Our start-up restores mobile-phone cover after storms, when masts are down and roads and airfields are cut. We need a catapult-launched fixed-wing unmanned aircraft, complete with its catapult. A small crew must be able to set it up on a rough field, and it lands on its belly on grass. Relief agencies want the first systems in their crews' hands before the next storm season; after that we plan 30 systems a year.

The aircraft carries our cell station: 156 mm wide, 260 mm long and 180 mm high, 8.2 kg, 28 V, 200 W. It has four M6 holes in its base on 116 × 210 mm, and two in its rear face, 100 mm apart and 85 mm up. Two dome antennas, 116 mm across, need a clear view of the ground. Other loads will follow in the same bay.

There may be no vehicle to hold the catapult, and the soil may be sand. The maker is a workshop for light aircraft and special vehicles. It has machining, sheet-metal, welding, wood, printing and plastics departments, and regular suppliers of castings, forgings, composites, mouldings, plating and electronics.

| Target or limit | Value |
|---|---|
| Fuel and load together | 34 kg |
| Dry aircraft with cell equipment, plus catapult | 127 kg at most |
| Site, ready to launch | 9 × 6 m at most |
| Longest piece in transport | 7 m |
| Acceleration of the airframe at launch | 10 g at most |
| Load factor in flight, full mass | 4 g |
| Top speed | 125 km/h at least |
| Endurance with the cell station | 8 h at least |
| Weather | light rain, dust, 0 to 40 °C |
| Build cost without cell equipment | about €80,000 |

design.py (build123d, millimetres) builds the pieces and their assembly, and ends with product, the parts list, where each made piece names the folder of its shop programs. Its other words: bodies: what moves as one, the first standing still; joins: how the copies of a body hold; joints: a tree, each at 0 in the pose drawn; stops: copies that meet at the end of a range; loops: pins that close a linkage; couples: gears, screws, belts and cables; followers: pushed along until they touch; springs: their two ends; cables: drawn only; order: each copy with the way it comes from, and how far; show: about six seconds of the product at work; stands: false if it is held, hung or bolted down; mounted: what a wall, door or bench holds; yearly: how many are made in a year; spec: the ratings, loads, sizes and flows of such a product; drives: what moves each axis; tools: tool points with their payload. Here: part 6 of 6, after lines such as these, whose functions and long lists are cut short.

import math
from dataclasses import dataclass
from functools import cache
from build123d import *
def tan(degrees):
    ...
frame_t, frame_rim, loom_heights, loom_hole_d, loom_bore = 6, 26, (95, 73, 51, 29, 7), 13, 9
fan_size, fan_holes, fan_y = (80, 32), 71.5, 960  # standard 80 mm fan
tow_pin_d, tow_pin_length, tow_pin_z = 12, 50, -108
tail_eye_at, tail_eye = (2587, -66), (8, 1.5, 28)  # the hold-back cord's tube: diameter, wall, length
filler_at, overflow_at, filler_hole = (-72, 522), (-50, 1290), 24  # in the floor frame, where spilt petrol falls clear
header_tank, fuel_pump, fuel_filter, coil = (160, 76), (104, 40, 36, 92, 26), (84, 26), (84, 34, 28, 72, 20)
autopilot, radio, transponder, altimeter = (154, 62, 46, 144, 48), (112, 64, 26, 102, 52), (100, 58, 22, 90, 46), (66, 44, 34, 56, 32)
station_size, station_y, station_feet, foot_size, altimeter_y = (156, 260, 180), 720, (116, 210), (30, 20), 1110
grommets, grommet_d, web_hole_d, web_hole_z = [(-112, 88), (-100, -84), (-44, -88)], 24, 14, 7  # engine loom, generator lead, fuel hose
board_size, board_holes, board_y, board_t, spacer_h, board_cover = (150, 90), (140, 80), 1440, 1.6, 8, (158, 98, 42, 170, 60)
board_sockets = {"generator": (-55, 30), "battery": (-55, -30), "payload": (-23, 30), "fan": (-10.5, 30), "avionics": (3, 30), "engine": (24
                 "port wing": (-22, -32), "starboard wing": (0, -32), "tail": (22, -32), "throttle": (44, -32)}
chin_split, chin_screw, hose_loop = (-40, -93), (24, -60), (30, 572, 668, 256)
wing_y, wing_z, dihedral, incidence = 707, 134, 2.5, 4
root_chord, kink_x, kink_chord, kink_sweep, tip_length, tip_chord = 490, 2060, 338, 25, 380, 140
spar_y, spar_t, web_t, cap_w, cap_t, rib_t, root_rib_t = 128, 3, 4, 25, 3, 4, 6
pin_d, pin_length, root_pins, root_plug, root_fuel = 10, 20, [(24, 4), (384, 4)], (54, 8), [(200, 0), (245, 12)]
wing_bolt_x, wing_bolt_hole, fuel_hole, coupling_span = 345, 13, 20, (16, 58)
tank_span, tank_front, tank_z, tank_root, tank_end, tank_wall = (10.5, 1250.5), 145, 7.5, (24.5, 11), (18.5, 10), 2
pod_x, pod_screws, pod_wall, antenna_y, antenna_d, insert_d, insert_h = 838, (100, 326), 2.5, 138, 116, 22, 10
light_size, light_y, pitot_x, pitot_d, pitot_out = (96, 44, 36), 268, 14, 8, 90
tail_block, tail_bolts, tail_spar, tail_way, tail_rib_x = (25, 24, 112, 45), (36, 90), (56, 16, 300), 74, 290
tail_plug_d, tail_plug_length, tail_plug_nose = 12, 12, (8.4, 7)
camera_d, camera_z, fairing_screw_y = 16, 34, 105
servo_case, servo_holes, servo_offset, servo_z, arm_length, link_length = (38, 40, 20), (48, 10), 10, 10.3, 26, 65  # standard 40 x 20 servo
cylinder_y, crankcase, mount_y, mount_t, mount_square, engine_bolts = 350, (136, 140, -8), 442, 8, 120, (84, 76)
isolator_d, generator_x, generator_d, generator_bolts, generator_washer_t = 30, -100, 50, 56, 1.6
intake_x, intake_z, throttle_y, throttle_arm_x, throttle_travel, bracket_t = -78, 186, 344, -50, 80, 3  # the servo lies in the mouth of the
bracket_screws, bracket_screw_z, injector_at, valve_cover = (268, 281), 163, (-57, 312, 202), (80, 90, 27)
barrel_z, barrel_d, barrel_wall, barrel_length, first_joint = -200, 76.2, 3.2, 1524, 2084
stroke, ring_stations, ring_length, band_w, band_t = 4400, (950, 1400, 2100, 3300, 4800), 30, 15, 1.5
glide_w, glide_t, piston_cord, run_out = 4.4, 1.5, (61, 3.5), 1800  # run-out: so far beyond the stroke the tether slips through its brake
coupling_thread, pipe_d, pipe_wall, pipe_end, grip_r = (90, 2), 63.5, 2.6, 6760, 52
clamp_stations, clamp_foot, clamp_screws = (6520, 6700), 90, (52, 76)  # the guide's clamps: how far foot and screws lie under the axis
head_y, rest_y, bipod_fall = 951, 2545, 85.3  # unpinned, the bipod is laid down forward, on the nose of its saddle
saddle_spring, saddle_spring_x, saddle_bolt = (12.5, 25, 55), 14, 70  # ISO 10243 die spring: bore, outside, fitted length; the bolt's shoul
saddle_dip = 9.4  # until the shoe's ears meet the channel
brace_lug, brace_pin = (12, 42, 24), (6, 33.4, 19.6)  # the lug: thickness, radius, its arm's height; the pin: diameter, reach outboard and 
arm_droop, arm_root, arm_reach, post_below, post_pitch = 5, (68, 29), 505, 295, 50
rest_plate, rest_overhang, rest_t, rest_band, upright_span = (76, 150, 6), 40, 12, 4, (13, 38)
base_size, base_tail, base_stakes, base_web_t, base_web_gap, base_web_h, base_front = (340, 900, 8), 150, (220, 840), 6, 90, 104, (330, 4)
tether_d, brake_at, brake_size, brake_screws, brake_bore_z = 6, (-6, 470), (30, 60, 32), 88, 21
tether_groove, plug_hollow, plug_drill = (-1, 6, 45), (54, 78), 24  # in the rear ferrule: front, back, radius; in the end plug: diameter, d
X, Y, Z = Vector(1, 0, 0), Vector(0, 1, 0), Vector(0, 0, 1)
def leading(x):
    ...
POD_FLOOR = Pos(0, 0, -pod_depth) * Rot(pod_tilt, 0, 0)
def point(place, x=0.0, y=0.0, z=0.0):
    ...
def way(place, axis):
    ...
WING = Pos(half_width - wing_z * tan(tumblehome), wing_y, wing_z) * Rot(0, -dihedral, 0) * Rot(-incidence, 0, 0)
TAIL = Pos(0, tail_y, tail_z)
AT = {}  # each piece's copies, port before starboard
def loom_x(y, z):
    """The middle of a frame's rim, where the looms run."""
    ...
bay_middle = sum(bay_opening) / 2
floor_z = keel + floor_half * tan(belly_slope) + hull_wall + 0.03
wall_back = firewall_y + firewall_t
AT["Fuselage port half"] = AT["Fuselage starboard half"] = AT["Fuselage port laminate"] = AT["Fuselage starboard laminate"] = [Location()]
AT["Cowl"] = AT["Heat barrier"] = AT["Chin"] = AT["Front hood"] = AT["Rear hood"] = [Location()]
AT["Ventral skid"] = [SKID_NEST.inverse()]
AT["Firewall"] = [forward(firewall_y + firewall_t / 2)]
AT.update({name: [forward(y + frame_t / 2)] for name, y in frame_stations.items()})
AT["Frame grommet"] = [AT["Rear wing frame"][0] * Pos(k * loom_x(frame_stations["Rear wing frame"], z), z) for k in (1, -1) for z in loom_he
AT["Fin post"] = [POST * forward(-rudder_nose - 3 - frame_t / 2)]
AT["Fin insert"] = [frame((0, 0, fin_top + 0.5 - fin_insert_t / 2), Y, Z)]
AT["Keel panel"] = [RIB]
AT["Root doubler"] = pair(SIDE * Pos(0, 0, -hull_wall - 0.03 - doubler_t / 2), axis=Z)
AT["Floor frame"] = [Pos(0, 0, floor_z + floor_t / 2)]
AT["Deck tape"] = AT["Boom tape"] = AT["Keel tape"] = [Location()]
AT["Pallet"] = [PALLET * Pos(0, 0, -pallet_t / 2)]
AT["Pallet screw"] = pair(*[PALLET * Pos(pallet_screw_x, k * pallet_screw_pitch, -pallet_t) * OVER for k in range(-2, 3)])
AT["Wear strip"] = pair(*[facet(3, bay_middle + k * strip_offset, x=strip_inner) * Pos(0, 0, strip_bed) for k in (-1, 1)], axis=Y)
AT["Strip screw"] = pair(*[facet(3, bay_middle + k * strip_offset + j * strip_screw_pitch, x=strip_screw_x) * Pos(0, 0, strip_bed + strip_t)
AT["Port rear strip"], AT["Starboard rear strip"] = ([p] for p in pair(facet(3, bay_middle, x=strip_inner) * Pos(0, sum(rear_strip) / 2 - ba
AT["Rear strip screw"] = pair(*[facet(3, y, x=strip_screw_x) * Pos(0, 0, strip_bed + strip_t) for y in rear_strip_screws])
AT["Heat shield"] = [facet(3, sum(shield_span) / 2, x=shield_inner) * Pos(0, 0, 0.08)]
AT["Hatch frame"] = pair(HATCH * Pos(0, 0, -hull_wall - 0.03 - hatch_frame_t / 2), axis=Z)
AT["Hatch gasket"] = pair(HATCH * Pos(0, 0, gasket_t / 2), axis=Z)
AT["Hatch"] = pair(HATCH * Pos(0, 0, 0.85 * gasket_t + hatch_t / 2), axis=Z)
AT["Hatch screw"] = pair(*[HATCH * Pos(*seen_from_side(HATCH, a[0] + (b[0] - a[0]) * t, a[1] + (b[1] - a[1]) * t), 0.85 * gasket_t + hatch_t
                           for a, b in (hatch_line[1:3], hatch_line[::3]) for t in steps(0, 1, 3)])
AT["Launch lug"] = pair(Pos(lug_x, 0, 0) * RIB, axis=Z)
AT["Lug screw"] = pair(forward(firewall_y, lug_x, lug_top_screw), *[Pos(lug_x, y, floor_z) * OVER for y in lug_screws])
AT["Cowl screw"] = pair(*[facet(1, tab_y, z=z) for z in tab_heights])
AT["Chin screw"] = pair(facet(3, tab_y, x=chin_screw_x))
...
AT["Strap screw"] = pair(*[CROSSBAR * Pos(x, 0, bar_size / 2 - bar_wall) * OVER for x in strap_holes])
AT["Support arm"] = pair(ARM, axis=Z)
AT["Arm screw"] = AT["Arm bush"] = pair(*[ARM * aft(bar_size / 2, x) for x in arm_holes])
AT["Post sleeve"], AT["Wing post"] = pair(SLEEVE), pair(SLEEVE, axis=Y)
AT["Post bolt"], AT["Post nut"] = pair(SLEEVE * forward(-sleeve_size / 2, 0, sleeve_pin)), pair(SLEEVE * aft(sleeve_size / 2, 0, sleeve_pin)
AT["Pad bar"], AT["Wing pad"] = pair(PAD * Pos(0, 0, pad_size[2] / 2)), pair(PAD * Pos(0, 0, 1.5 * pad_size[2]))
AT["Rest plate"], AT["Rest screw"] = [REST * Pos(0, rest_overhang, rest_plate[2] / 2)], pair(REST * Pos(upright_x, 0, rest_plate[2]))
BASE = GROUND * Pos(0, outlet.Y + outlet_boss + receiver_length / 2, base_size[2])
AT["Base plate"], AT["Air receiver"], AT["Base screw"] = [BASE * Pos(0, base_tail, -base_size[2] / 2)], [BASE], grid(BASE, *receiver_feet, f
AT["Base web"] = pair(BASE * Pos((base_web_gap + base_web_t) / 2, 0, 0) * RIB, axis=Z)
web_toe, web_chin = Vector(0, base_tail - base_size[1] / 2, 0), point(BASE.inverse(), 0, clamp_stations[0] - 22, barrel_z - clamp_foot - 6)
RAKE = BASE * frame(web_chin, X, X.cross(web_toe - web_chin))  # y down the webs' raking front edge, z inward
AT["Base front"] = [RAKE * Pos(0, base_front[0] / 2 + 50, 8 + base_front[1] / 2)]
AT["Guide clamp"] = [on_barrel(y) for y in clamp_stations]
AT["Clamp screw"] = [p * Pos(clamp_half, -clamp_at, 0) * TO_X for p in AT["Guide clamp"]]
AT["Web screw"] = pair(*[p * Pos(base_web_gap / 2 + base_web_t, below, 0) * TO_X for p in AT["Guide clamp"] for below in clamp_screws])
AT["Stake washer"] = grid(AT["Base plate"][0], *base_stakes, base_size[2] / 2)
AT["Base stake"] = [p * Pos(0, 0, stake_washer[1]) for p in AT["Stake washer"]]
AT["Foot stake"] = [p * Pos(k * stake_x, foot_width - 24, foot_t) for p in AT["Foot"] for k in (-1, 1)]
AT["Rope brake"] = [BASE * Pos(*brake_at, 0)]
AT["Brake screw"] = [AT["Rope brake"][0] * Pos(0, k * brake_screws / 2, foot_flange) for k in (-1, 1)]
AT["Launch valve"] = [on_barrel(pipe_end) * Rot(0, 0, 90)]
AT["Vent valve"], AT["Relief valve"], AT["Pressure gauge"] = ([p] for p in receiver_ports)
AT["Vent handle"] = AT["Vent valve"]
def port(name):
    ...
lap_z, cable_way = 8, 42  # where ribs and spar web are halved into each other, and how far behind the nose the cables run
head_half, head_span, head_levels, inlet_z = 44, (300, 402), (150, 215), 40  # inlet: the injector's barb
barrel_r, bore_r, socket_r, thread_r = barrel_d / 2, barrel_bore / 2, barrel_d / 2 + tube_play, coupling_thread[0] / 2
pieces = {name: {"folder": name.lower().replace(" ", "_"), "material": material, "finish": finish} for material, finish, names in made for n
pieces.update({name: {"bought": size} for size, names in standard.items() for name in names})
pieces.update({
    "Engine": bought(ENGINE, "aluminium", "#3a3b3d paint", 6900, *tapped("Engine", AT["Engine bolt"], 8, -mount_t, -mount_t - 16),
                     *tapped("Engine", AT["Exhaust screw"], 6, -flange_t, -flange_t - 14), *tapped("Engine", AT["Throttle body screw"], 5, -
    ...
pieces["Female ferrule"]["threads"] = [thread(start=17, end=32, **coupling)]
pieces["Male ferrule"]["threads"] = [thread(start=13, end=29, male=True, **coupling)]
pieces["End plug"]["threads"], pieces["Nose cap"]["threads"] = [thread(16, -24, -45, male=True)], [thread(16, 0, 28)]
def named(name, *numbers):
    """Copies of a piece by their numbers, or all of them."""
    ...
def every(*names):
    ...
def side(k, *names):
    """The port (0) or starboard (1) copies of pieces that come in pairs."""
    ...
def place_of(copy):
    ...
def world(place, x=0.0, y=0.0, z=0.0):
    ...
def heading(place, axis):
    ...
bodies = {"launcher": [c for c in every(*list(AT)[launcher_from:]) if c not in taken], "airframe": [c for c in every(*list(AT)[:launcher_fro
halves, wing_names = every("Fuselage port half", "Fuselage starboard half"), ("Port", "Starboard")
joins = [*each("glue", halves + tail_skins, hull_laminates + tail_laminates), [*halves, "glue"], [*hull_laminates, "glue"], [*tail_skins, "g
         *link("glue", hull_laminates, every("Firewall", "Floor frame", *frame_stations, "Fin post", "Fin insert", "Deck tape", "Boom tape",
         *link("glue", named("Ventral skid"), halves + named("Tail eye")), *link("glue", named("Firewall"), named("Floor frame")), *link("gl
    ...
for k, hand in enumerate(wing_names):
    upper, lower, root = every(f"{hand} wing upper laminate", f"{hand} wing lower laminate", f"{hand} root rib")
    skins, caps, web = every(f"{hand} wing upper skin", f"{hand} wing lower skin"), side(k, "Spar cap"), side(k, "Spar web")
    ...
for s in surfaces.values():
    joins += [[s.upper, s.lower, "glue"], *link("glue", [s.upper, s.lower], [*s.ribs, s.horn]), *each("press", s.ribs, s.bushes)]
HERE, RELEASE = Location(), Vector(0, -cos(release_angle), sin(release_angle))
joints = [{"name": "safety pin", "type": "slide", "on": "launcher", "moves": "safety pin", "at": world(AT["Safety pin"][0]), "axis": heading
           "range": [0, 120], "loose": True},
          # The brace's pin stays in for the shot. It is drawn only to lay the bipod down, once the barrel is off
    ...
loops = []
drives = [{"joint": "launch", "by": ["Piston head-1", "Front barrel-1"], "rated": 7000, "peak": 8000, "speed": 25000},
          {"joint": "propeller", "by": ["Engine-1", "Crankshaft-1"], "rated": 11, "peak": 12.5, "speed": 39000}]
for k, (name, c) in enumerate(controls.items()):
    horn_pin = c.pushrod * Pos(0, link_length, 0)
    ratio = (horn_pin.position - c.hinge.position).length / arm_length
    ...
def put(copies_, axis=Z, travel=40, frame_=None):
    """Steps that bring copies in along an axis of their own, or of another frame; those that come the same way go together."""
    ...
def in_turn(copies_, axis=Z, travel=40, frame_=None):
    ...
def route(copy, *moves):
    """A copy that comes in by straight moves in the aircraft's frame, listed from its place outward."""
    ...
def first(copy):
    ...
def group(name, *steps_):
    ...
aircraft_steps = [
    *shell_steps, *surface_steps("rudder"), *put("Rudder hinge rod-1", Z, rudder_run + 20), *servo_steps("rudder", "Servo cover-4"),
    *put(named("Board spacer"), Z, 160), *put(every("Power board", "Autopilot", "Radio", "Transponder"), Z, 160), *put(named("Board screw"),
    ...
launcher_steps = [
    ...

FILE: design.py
    *group("barrel", first("Front barrel-1"), in_turn(every("Front ferrule", "End plug"), -Z, 110), put("Female ferrule-1", Z, 60),
           put("Tow head-1", Z, 50), put("Tow pin-1", Z, tow_pin_length), put("Nose cap-1", Z, 40),
           group("middle length", first("Barrel-1"), put("Rest collar-1", -Y, 520, HERE), put("Male ferrule-1", -Z, 80), put("Coupling seal-1", -Z, 10),
                 put("Female ferrule-2", Z, 60)), put("@middle length", Y, 50, HERE),
           group("rear length", first("Barrel-2"), put("Male ferrule-2", -Z, 80), put("Coupling seal-2", -Z, 10), put("Rear ferrule-1", Z, 60)), put("@rear length", Y, 50, HERE),
           put("Rest clamp screw-1", Z, 25), put("Rest plate-1", Z, 20), put(named("Rest screw"), Z, 25)),
    *put("@barrel", -Y, stroke + 100, HERE), *put("Safety pin-1", Z, 110),
    *group("bipod", first("Bipod head-1"),
           *[group(f"{hand} leg", first(side(k, "Leg")[0]), put(side(k, "Leg shoe"), out, 20, HERE), put(side(k, "Leg bush"), Z, 45)) + put(f"@{hand} leg", Z, 40, HEAD)
             for k, (hand, out) in enumerate(zip(wing_names, (X, -X)))],
           group("saddle", first("Saddle channel-1"), put(named("Saddle clinch nut"), Z, 20), put("Bipod cheek-1", -Z, 80), put(named("Saddle spring"), Z, 20), put("Saddle shoe-1", Z, 60),
                 put("Saddle bolt-1", Z, 85), put("Saddle nut-1", Z, 15)),
           put("@saddle", Z, 170, HEAD), put(named("Saddle screw"), Z, 40),  # a G-clamp squeezes the springs until the shoe's ears are under the head's lips
           put(named("Leg bolt"), Z, 115), put(named("Crossbar"), -Z, 30, HEAD), put(named("Crossbar bolt"), Z, 80), put(named("Crossbar nut"), Z, 15),
           put("Crossbar strap-1", Z, 20), put(named("Strap screw"), Z, 35),
           *[group(f"{hand} arm", first(side(k, "Support arm")[0]), put(side(k, "Post sleeve"), out, 20, HERE), put(side(k, "Arm bush"), Z, 30)) + put(f"@{hand} arm", -Z, 30, HEAD)
             + group(f"{hand} post", first(side(k, "Wing post")[0]), put(side(k, "Pad bar"), Z, 20), put(side(k, "Wing pad"), Z, 20))
             + put(f"@{hand} post", Z, post_below + 70, place_of(side(k, "Wing post")[0])) for k, (hand, out) in enumerate(zip(wing_names, (X, -X)))],
           put(every("Arm screw", "Post bolt"), Z, 45), put(named("Post nut"), Z, 12), put(named("Foot"), Y, 20), put(named("Foot bolt"), Z, 22), put(named("Foot nut"), Z, 15)),
    # The barrel's nose is lifted, and the bipod is stood under it and braced
    *route("@bipod", way(HEAD, -Y) * 25, way(HEAD, Z) * 700),
    *group("brace", first("Bipod brace-1"), put("Brace stop bolt-1", Z, 35), put("Brace nut-1", Z, 15), put(named("Brace plug"), Z, 15)), *route("@brace", 80 * Y, -60 * X),
    *put("Brace screw-1", Z, 35), *put("Brace pin-1", Z, 60), *put(named("Foot stake"), Z, 20)]
order = [*launcher_steps, *group("aircraft", aircraft_steps), *route("@aircraft", 80 * RELEASE, 500 * Z)]


def cable(d, *corners, finish="black rubber", body="airframe"):
    """A run through these corners, each rounded to three and a half diameters."""
    corners = [Vector(*p) for p in corners]
    ways = [(b - a).normalized() for a, b in zip(corners, corners[1:])]
    through = [(corners[0], ways[0])]
    for p, a, b in zip(corners[1:], ways, ways[1:]):
        short = max(3.5 * d * tan(a.get_angle(b) / 2), 2)
        through += [(p - a * short, a), (p + b * short, b)]
    through.append((corners[-1], ways[-1]))
    return {"d": d, "finish": finish, "through": [[body, world(HERE, *p), heading(HERE, v)] for p, v in through]}


def noose(body, y, r):
    """A rope's eye round the launcher's axis, from starboard over the top."""
    return [[body, world(on_barrel(y) * Rot(0, 0, a), -r), heading(on_barrel(y) * Rot(0, 0, a), -Y)] for a in range(0, 361, 90)]


def socket(name, along=0.0, lead=22):
    """Out of the socket on top of a unit."""
    size = altimeter if name == "Laser altimeter" else {**firewall_units, **panel_units}[name][1]
    return [point(AT[name][0], along, 0, size[2] + k * lead) for k in (0, 1)]


def to_board(name, level, start=1280):
    """Along the boom, so far out from the keel panel, and down into a socket of the power board."""
    x, y = board_sockets[name]
    over = point(BOARD, x, y, level)
    return [(over.X, start, over.Z), over, point(BOARD, x, y, spacer_h + board_t)]


def loom(hand, k, start=660):
    """Through the holes in the wing frames."""
    z = loom_heights[k]
    return [(hand * loom_x(wing_y, z), y, z) for y in (start, 1150)]


def grommet(k, dx, dz, *stations):
    return [(grommets[k][0] + dx, y, grommets[k][1] + dz) for y in stations]


def either(hand, *points):
    return [(hand * p[0], p[1], p[2]) for p in map(tuple, points)]


def in_wing(hand, lane, end, *onward):
    """From the root's receptacle through the noses of the ribs."""
    run = [(10, root_plug[0] + lane / 3, root_plug[1]), (50, root_plug[0] + lane / 3, root_plug[1]), *[(x, leading(min(x, kink_x)) + cable_way + lane, 3) for x in (150, end)]]
    return either(hand, *[point(WING, *p) for p in run], *onward)


def into_servo(name, lead=17):
    return [point(controls[name].servo, -5 - servo_case[0] - k * lead, -servo_offset, 0) for k in (1, 0)]


def up_the_fin(lane):
    """Aft through the boom's frames, and up into the receptacle in the fin's insert."""
    return [(50 + 5 * lane, 1800, -20), (5 * lane, 2180, 0), (2 * lane, 2380, 0), (2 * lane, 2500, 250), *[point(AT["Tail receptacle"][0], 0, 0, -z) for z in (65, tail_plug_length)]]


def from_tail_plug(z):
    return [point(AT["Tail plug"][0], 0, 0, tail_plug_length), point(TAIL, 0, tail_way, z)]


PLUG, YELLOW, COAX = AT["Wing plug"][0], "#e8b50a rubber", "#8a6a4a rubber"
VENT = AT["Vent fitting"][0]
station_sockets = [[point(AT["Base station"][0], x, station_size[1] / 2 + 8 + lead, 120) for lead in (0, 40)] for x in (40, 0, -40)]
injector, (hose_x, hose_front, hose_back, hose_top) = AT["Injector"][0], hose_loop
tail_socket, header_top = to_board("tail", 60)[:0:-1], wall_back + header_tank[1] / 2 + 1
filter_in, filter_out = ([point(AT["Fuel filter"][0], k * (fuel_filter[0] / 2 + lead), 0, fuel_filter[1] / 2 + 1) for lead in (0, far)] for k, far in ((1, 28), (-1, 13)))
# The generator's regulator gives 21 A at 28 V. It feeds the payload directly, and the flight bus through a diode; the 25.2 V battery backs
# the flight bus through a second diode, so a dead generator sheds the payload and cannot drain the battery. Each branch has its own fuse.
# Payload, 10 A: the base station (7 A), whose coax runs through the wing plugs to the pod antennas.
# Avionics, 3 A: the autopilot, and from it radio, transponder, altimeter, satellite antenna and, through the radio, the tail camera.
# Engine, 5 A: the engine controller with its crank pickup and injector. Coil and fuel pump hang on the ignition line,
#   which the arming switch (the stop) and the autopilot's relay cut, each alone.
# Servos, with the CAN bus: each holds its own driver and encoder (0.4 A, 1.5 A at peak). Port wing 4 A and starboard wing 4 A (two servos each),
#   tail 5 A (three servos; the elevators and the camera through the tail plug), throttle 2 A.
# Lights, 2 A: both position lights, on a pole of their own in the wing plugs. Fan, 2 A: the bay fan (0.3 A).
# The regulator charges the battery through a lead of its own; the master switch turns the battery's output on.
# Air: the rear hood's scoops feed the bay through the deck, over battery, regulator and base station, and the fan blows it out through the pallet.
# Fuel: the fuelling valve fills the header tank and through it the wing tanks, which drain back into it; from there filter, pump and injector.
#   Each wing tank breathes from its high outer end through a tube inside it, the Y fitting, the loop above the hood and the outlet in the belly.
# Hose clips, cable ties and the looms' braided sleeves are left out
# The launch valve's own plug takes 24 V, 0.4 A from the crew's firing box, which is left out with the ground station.
cables = [
    cable(6, (generator_x, mount_y - 60, -8), (generator_x, 356, -8), (generator_x, 362, -62), *grommet(1, 0, 0, 450, 581), (-88, 581, -30), *socket("Regulator", 10, 49)[::-1]),
    cable(8, *socket("Regulator", -10, 50), *loom(1, 3), *to_board("generator", 64), finish="#a8231b rubber"),
    cable(7, *socket("Battery", 10, 36), (105, 593, 104), *loom(1, 1), *to_board("battery", 62, 1290), finish="#a8231b rubber"),
    cable(4, *socket("Regulator", 0, 22), (106, 553, 40), (104, 578, 122), *socket("Battery", 0, 20)[::-1], finish="#a8231b rubber"),
    cable(3, *[point(AT["Master switch"][0], 0, 0, z) for z in (-16, -50)], (-92, 600, 124), *socket("Battery", -12, 24)[::-1]),
    cable(4, *[point(AT["Arming switch"][0], 0, 0, z) for z in (-16, -45)], (98, 620, 51), *loom(1, 2, 675), *to_board("arming", 90)),
    cable(6, *station_sockets[1], *to_board("payload", 73), finish="#a8231b rubber"),
    cable(6, *socket("Engine controller", -4, 60), *loom(-1, 2), (82, 1240, 50), *to_board("engine", 82, 1300)),
    cable(4, *into_servo("throttle")[::-1], (12, 266, 104), (-66, 284, 96), (-92, 400, 80), (-108, 452, 92),
          *grommet(0, 3.2, 3.2, 560), *loom(-1, 1), (88, 1240, -10), *to_board("throttle", 88, 1300)),
    cable(4, *socket("Engine controller", -16, 20), *grommet(0, -3.2, -3.2, 541, 466), (-40, 420, 100), (-40, 420, 222), (-55, 388, 220), point(injector, 0, 40, 14), point(injector, 0, 15, 14)),

    cable(4, *socket("Engine controller", -10, 30), *grommet(0, -3.2, 3.2, 551, 440), *socket("Ignition coil", -7, 22)[::-1]),
    cable(3, *socket("Engine controller", 4, 38), *grommet(0, 3.2, -3.2, 559, 420), (-100, 420, 36), (-crankcase[0] / 2, 420, 36)),
    cable(5, *socket("Ignition coil", 6, 22), point(AT["Spark plug"][0], 0, 8, 38)),
    cable(4, *socket("Engine controller", 14, 24), (-110, 548, -52), (-40, 572, -74), *socket("Fuel pump", 0, 40)[::-1]),
    cable(3, *[point(AT["Bay fan"][0], fan_size[0] / 2 + k, 20, 22) for k in (0, 22)], (62, 1200, -60), *to_board("fan", 56)),
    cable(5, *to_board("avionics", 66)[:0:-1], *socket("Autopilot", -20, 19)[::-1]),
    cable(4, *socket("Autopilot", -13, 24), (73, 1547, 14), (-48, 1547, 14), *socket("Radio", -12, 20)[::-1]),
    cable(4, *socket("Autopilot", -6, 30), (79, 1547, -8), (-45, 1547, -8), *socket("Transponder", 8, 20)[::-1]),
    cable(4, *socket("Autopilot", 2, 46), (96, 1280, 0), *socket("Laser altimeter", 0, 40)[::-1]),
    cable(3, *[point(AT["Satellite antenna"][0], 0, 0, z) for z in (0, -65)], (-40, 1140, 105), (55, 1290, 72), (60, 1560, 62), *socket("Autopilot", 10, 16)[::-1], finish=COAX),
    cable(3, point(PLUG, 0, 3.5, 26), point(PLUG, 0, 3.5, 70), (64, 761, 92), (64, 1140, 92), (70, 1290, 80), (72, 1560, 68), *socket("Autopilot", 18, 26)[::-1], finish="clear"),
    cable(3, *socket("Radio", 0, 28), (-50, 1800, 10), (-12, 2180, 12), (-4, 2400, 16), *[point(AT["Radio dipole"][0], 0, 0, z) for z in (50, 7)], finish=COAX),
    cable(3, *socket("Transponder", -8, 20), (-45, 1800, -20), *[point(AT["Stub antenna"][0], 0, 0, z) for z in (-45, -10)], finish=COAX),
    cable(3, *socket("Radio", 12, 36), (-56, 1800, 20), *up_the_fin(0)[1:]),
    cable(3, *from_tail_plug(camera_z + 3), *[point(AT["Tail camera"][0], 0, 0, z) for z in (-50, -22)]),
    cable(5, *tail_socket, *up_the_fin(1)),
    cable(3, *[point(AT["Static port"][0], 0, 0, z) for z in (-14, -45)], (100, 1330, 62), (84, 1560, 48), *socket("Autopilot", 22, 34)[::-1], finish="clear"),
    cable(3, *tail_socket, (40, 1800, -26), (0, 2180, -10), (0, 2440, -10), (-3, 2470, 175), *into_servo("rudder", 42)),
    cable(6, (70, 550, -34), (70, 550, -58), (108, 600, -58), (*tuple(filter_in[1])[:2], -58), *filter_in[::-1], finish=YELLOW),
    cable(6, *filter_out, *socket("Fuel pump", 12, 13)[::-1], finish=YELLOW),
    cable(6, *socket("Fuel pump", -10, 30), *grommet(2, 0, 0, 562, 440), (-80, 320, -88), (-80, 320, 88), (-52, 410, 108), (-49, 412, injector_at[2] + inlet_z),
          *[point(injector, 0, y, inlet_z) for y in (45, 14)]),
    cable(6, point(AT["Fuel valve"][0], 0, 0, -28), (*filler_at, -34), finish=YELLOW),
    cable(6, point(VENT, 0, 0, 26), (hose_x, hose_front, 205), (hose_x, hose_front, hose_top - 6), (hose_x, hose_front + 48, hose_top), (hose_x, hose_back, hose_top - 30),
          (hose_x, hose_back, 108), (hose_x, 1150, 100), (*overflow_at, 40), point(AT["Vent outlet"][0], 0, 0, -28), finish=YELLOW),
]
for hand, name, level in ((1, "port wing", 72), (-1, "starboard wing", 80)):
    cables += [cable(6, *either(hand, point(PLUG, 0, -3, 26), point(PLUG, 0, -3, 52), (84, 761, 86), (100, 860, 86)), *loom(hand, 0, 1000), (level, 1250, -15), *to_board(name, level, 1300)),
               cable(3, *either(hand, point(PLUG, 4, 1, 26), point(PLUG, 4, 1, 84), (50, 757, 86), (50, station_back + 48, 86)), *station_sockets[1 - hand][::-1], finish=COAX),
               cable(3, *in_wing(hand, 10, pod_x - 8, *[point(POD, *p) for p in ((6, 72, 32), (6, 72, -24), (22, 100, -32))], *[point(POD * POD_FLOOR, 0, antenna_y, z) for z in (30, 0)]), finish=COAX),
               cable(3, *in_wing(hand, -3, kink_x + 28, *[point(LIGHT, 0, 0, z) for z in (-110, 0)])),
               cable(3, *from_tail_plug(0), *either(hand, point(TAIL, 130, tail_way, 0), *into_servo("port elevator", 30)))]
    for lane, surface, x in zip((5, -9), ("port flaperon", "port aileron"), cable_holes):
        cables.append(cable(4, *in_wing(hand, lane, x, *[point(WING, x, spar_y + k * 20, web_hole_z) for k in (-1, 1)], *into_servo(surface))))
    feed, breather = ([point(fitting, 0, 0, z) for z in (coupling_span[1], coupling_span[1] + 26)] for fitting in port("Tank fitting"))
    dip_tube = [point(WING, x, y, z) for x, y, z in ((tank_span[0], *root_fuel[1]), (80, *root_fuel[1]), (tank_span[1] - 20, tank_front + 25, tank_z + tank_end[0] - 8))]
    cables += [cable(6, *either(hand, *feed, (60, 850, 104), (52, 680, 90), (52, header_top + 32, 90), (52, header_top + 32, 20)), finish=YELLOW),
               cable(6, *either(hand, *breather, (72, 850, 112), (72, 760, 110)), *[point(VENT, 5.5 * hand, y, -8) for y in (80, 24)], finish=YELLOW),
               cable(4, *either(hand, *dip_tube), finish="clear")]
cables.append(cable(3, *in_wing(1, 2.5, kink_x + pitot_x, point(AT["Pitot probe"][0], 0, 0, -25)), finish="clear"))
# Hold-back: a cord that breaks at 800 N, against the propeller's 330 N, ties the tail eye to a wire, whose eye lies behind the brace's lug
rest_edge, wire_eye = rest_y + rest_overhang + rest_plate[1] / 2, brace_lug_y + brace_lug[0] / 2 + 2
knot = (-barrel_r - 3, rest_edge + 40, barrel_z)
eye_ends = [[(hand * x, *tail_eye_at) for x in (0, tail_eye[2] / 2 + 10)] + [(hand * 24, rest_edge + 4, barrel_z + rest_top + 6)] for hand in (1, -1)]
hold_back = cable(2, knot, (-grip_r - 3, joints_y[1], barrel_z - 8), (-grip_r - 1, wire_eye, barrel_z + 14), (-pipe_d / 2, wire_eye, barrel_z + 10), finish="steel", body="launcher")
over_barrel = (-30, rest_edge + 18, barrel_z + 34)
cables += [cable(2.5, knot, over_barrel, *eye_ends[0][:0:-1], *eye_ends[1][1:], over_barrel, finish="#3a3b3d rubber"), hold_back,
           {"d": 2, "finish": "steel", "through": noose("launcher", wire_eye, pipe_d / 2 + 1.5)}]
# Tether: 6 mm aramid rope from the rear ferrule's groove, under the guide on rubber bands, into the trough between the base's webs.
# There lie 4.4 m of it for the stroke, and behind the brake 2 m for the run-out
tether_y, tether_r, BRAKE = joints_y[-1] + sum(tether_groove[:2]) / 2, tether_groove[2] + tether_d / 2 + 0.2, AT["Rope brake"][0]
lanes = [(base_web_gap / 2 - 5 - 7 * k, web_toe.Y + 25 + 7 * k, brake_at[1] - 75 - 7 * k) for k in range(3)]
flakes = [point(BASE, x, y, tether_d / 2 + 0.3) for half, front, back in lanes for x, y in ((-half, back), (half, back), (half, front), (7 - half, front))]
half, front, back = lanes[0]
rope_tail = [point(BASE, x, y, brake_bore_z - 7) for x, y in ((half, brake_at[1] + 100), (half, front), (-half, front), (-half, back), (10, back), (10, 0))]
under_guide = barrel_z - pipe_d / 2 - tether_d / 2
tether = cable(tether_d, (-grip_r - 4, wire_eye, barrel_z - 28), (-14, wire_eye + 150, under_guide), (-14, clamp_stations[0] - 40, under_guide), point(RAKE, -14, -14, -8),
               point(RAKE, -14, base_front[0] + 90, -5), point(BASE, -half, web_toe.Y - 5, 22), point(BASE, -half, web_toe.Y + 120, tether_d / 2 + 0.3), *flakes,
               point(BASE, -20, 0, tether_d / 2 + 0.3), *[point(BRAKE, 0, y, brake_bore_z) for y in (-160, 100)], *rope_tail, body="launcher")
tether["through"].insert(0, ["barrel", world(on_barrel(tether_y) * Rot(0, 0, -28), -grip_r - tether_d / 2 - 0.2), heading(HERE, Y)])
cables += [tether, {"d": tether_d, "finish": "black rubber", "through": noose("barrel", tether_y, tether_r)}]

product = {
    "name": "Catapult-launched fixed-wing unmanned aircraft", "yearly": 30,
    "stands": False, "mounted": every("Base plate", "Foot", "Base stake", "Foot stake"),  # the base is screwed to the ground, and the bipod's feet are staked
    "pieces": pieces, "bodies": bodies, "joins": joins, "joints": joints, "loops": loops, "drives": drives, "cables": cables, "order": order,
    "stops": [{"joint": "launch", "at": 0, "between": ["Rear ferrule-1", "Stop collar-1"]}, {"joint": "bipod", "at": 0, "between": ["Bipod head-1", "Brace stop bolt-1"]},
              {"joint": "saddle", "at": 0, "between": ["Saddle shoe-1", "Bipod head-1"]}, {"joint": "saddle", "at": saddle_dip, "between": ["Saddle shoe-1", "Saddle channel-1"]},
              {"joint": "brace pin", "at": 0, "between": ["Brace pin-1", "Bipod head-1"]},
              {"joint": "release", "at": 0, "between": ["Launch lug-1", "Tow pin-1"]}],
    "couples": [{"follows": "generator", "drive": "propeller", "between": ["Generator pulley-1", "Crank pulley-1"], "belt": "Belt-1"}],
    "followers": [{"joint": "saddle", "between": every("Saddle shoe", "Front barrel", "Barrel", "Female ferrule", "Male ferrule", "Rear ferrule", "Rest collar"), "toward": -1}],
    "springs": [{"copy": copy, "from": ["bipod", world(p)], "to": ["saddle", world(p, 0, 0, saddle_spring[2])]} for copy, p in zip(named("Saddle spring"), AT["Saddle spring"])],
    "tools": [{"on": "Pallet-1", "at": world(Pos(0, bay_middle, floor_z + 90)), "payload_kg": 34}],

    "show": [{"move": {"port aileron": 20, "starboard aileron": -20, "port flaperon": 20, "starboard flaperon": -20, "rudder": 25, "port elevator": 20, "starboard elevator": 20}, "seconds": 0.8},
             {"move": {"port aileron": -20, "starboard aileron": 20, "port flaperon": -20, "starboard flaperon": 20, "rudder": -25, "port elevator": -20, "starboard elevator": -20}, "seconds": 1},
             {"move": {"port aileron": 0, "starboard aileron": 0, "port flaperon": 15, "starboard flaperon": 15, "rudder": 0, "port elevator": -5, "starboard elevator": -5,
                       "propeller": 360}, "seconds": 0.8},
             # The engine is run up to full power against the hold-back before the safety pin is drawn
             {"move": {"throttle": throttle_travel, "propeller": 1440}, "seconds": 0.7, "steady": True},
             {"move": {"safety pin": 120, "propeller": 2880}, "seconds": 0.7, "steady": True},
             {"move": {"launch": 140, "propeller": 3240}, "seconds": 0.3, "steady": True},
             {"move": {"launch": stroke, "propeller": 5400}, "seconds": 1.1, "steady": True},
             {"move": {"launch": stroke + run_out, "release": 900, "propeller": 6840}, "seconds": 0.7, "steady": True}],
    "spec": {"grams": 127000, "volts": 28, "loads": [{"in": "Front barrel-1", "bar": 28}],
             "flows": [{"of": "air", "bar": 28, "in": world(on_barrel(pipe_end - 10)), "out": world(on_barrel(guide_front - 40)), "bore": 40}]},
}
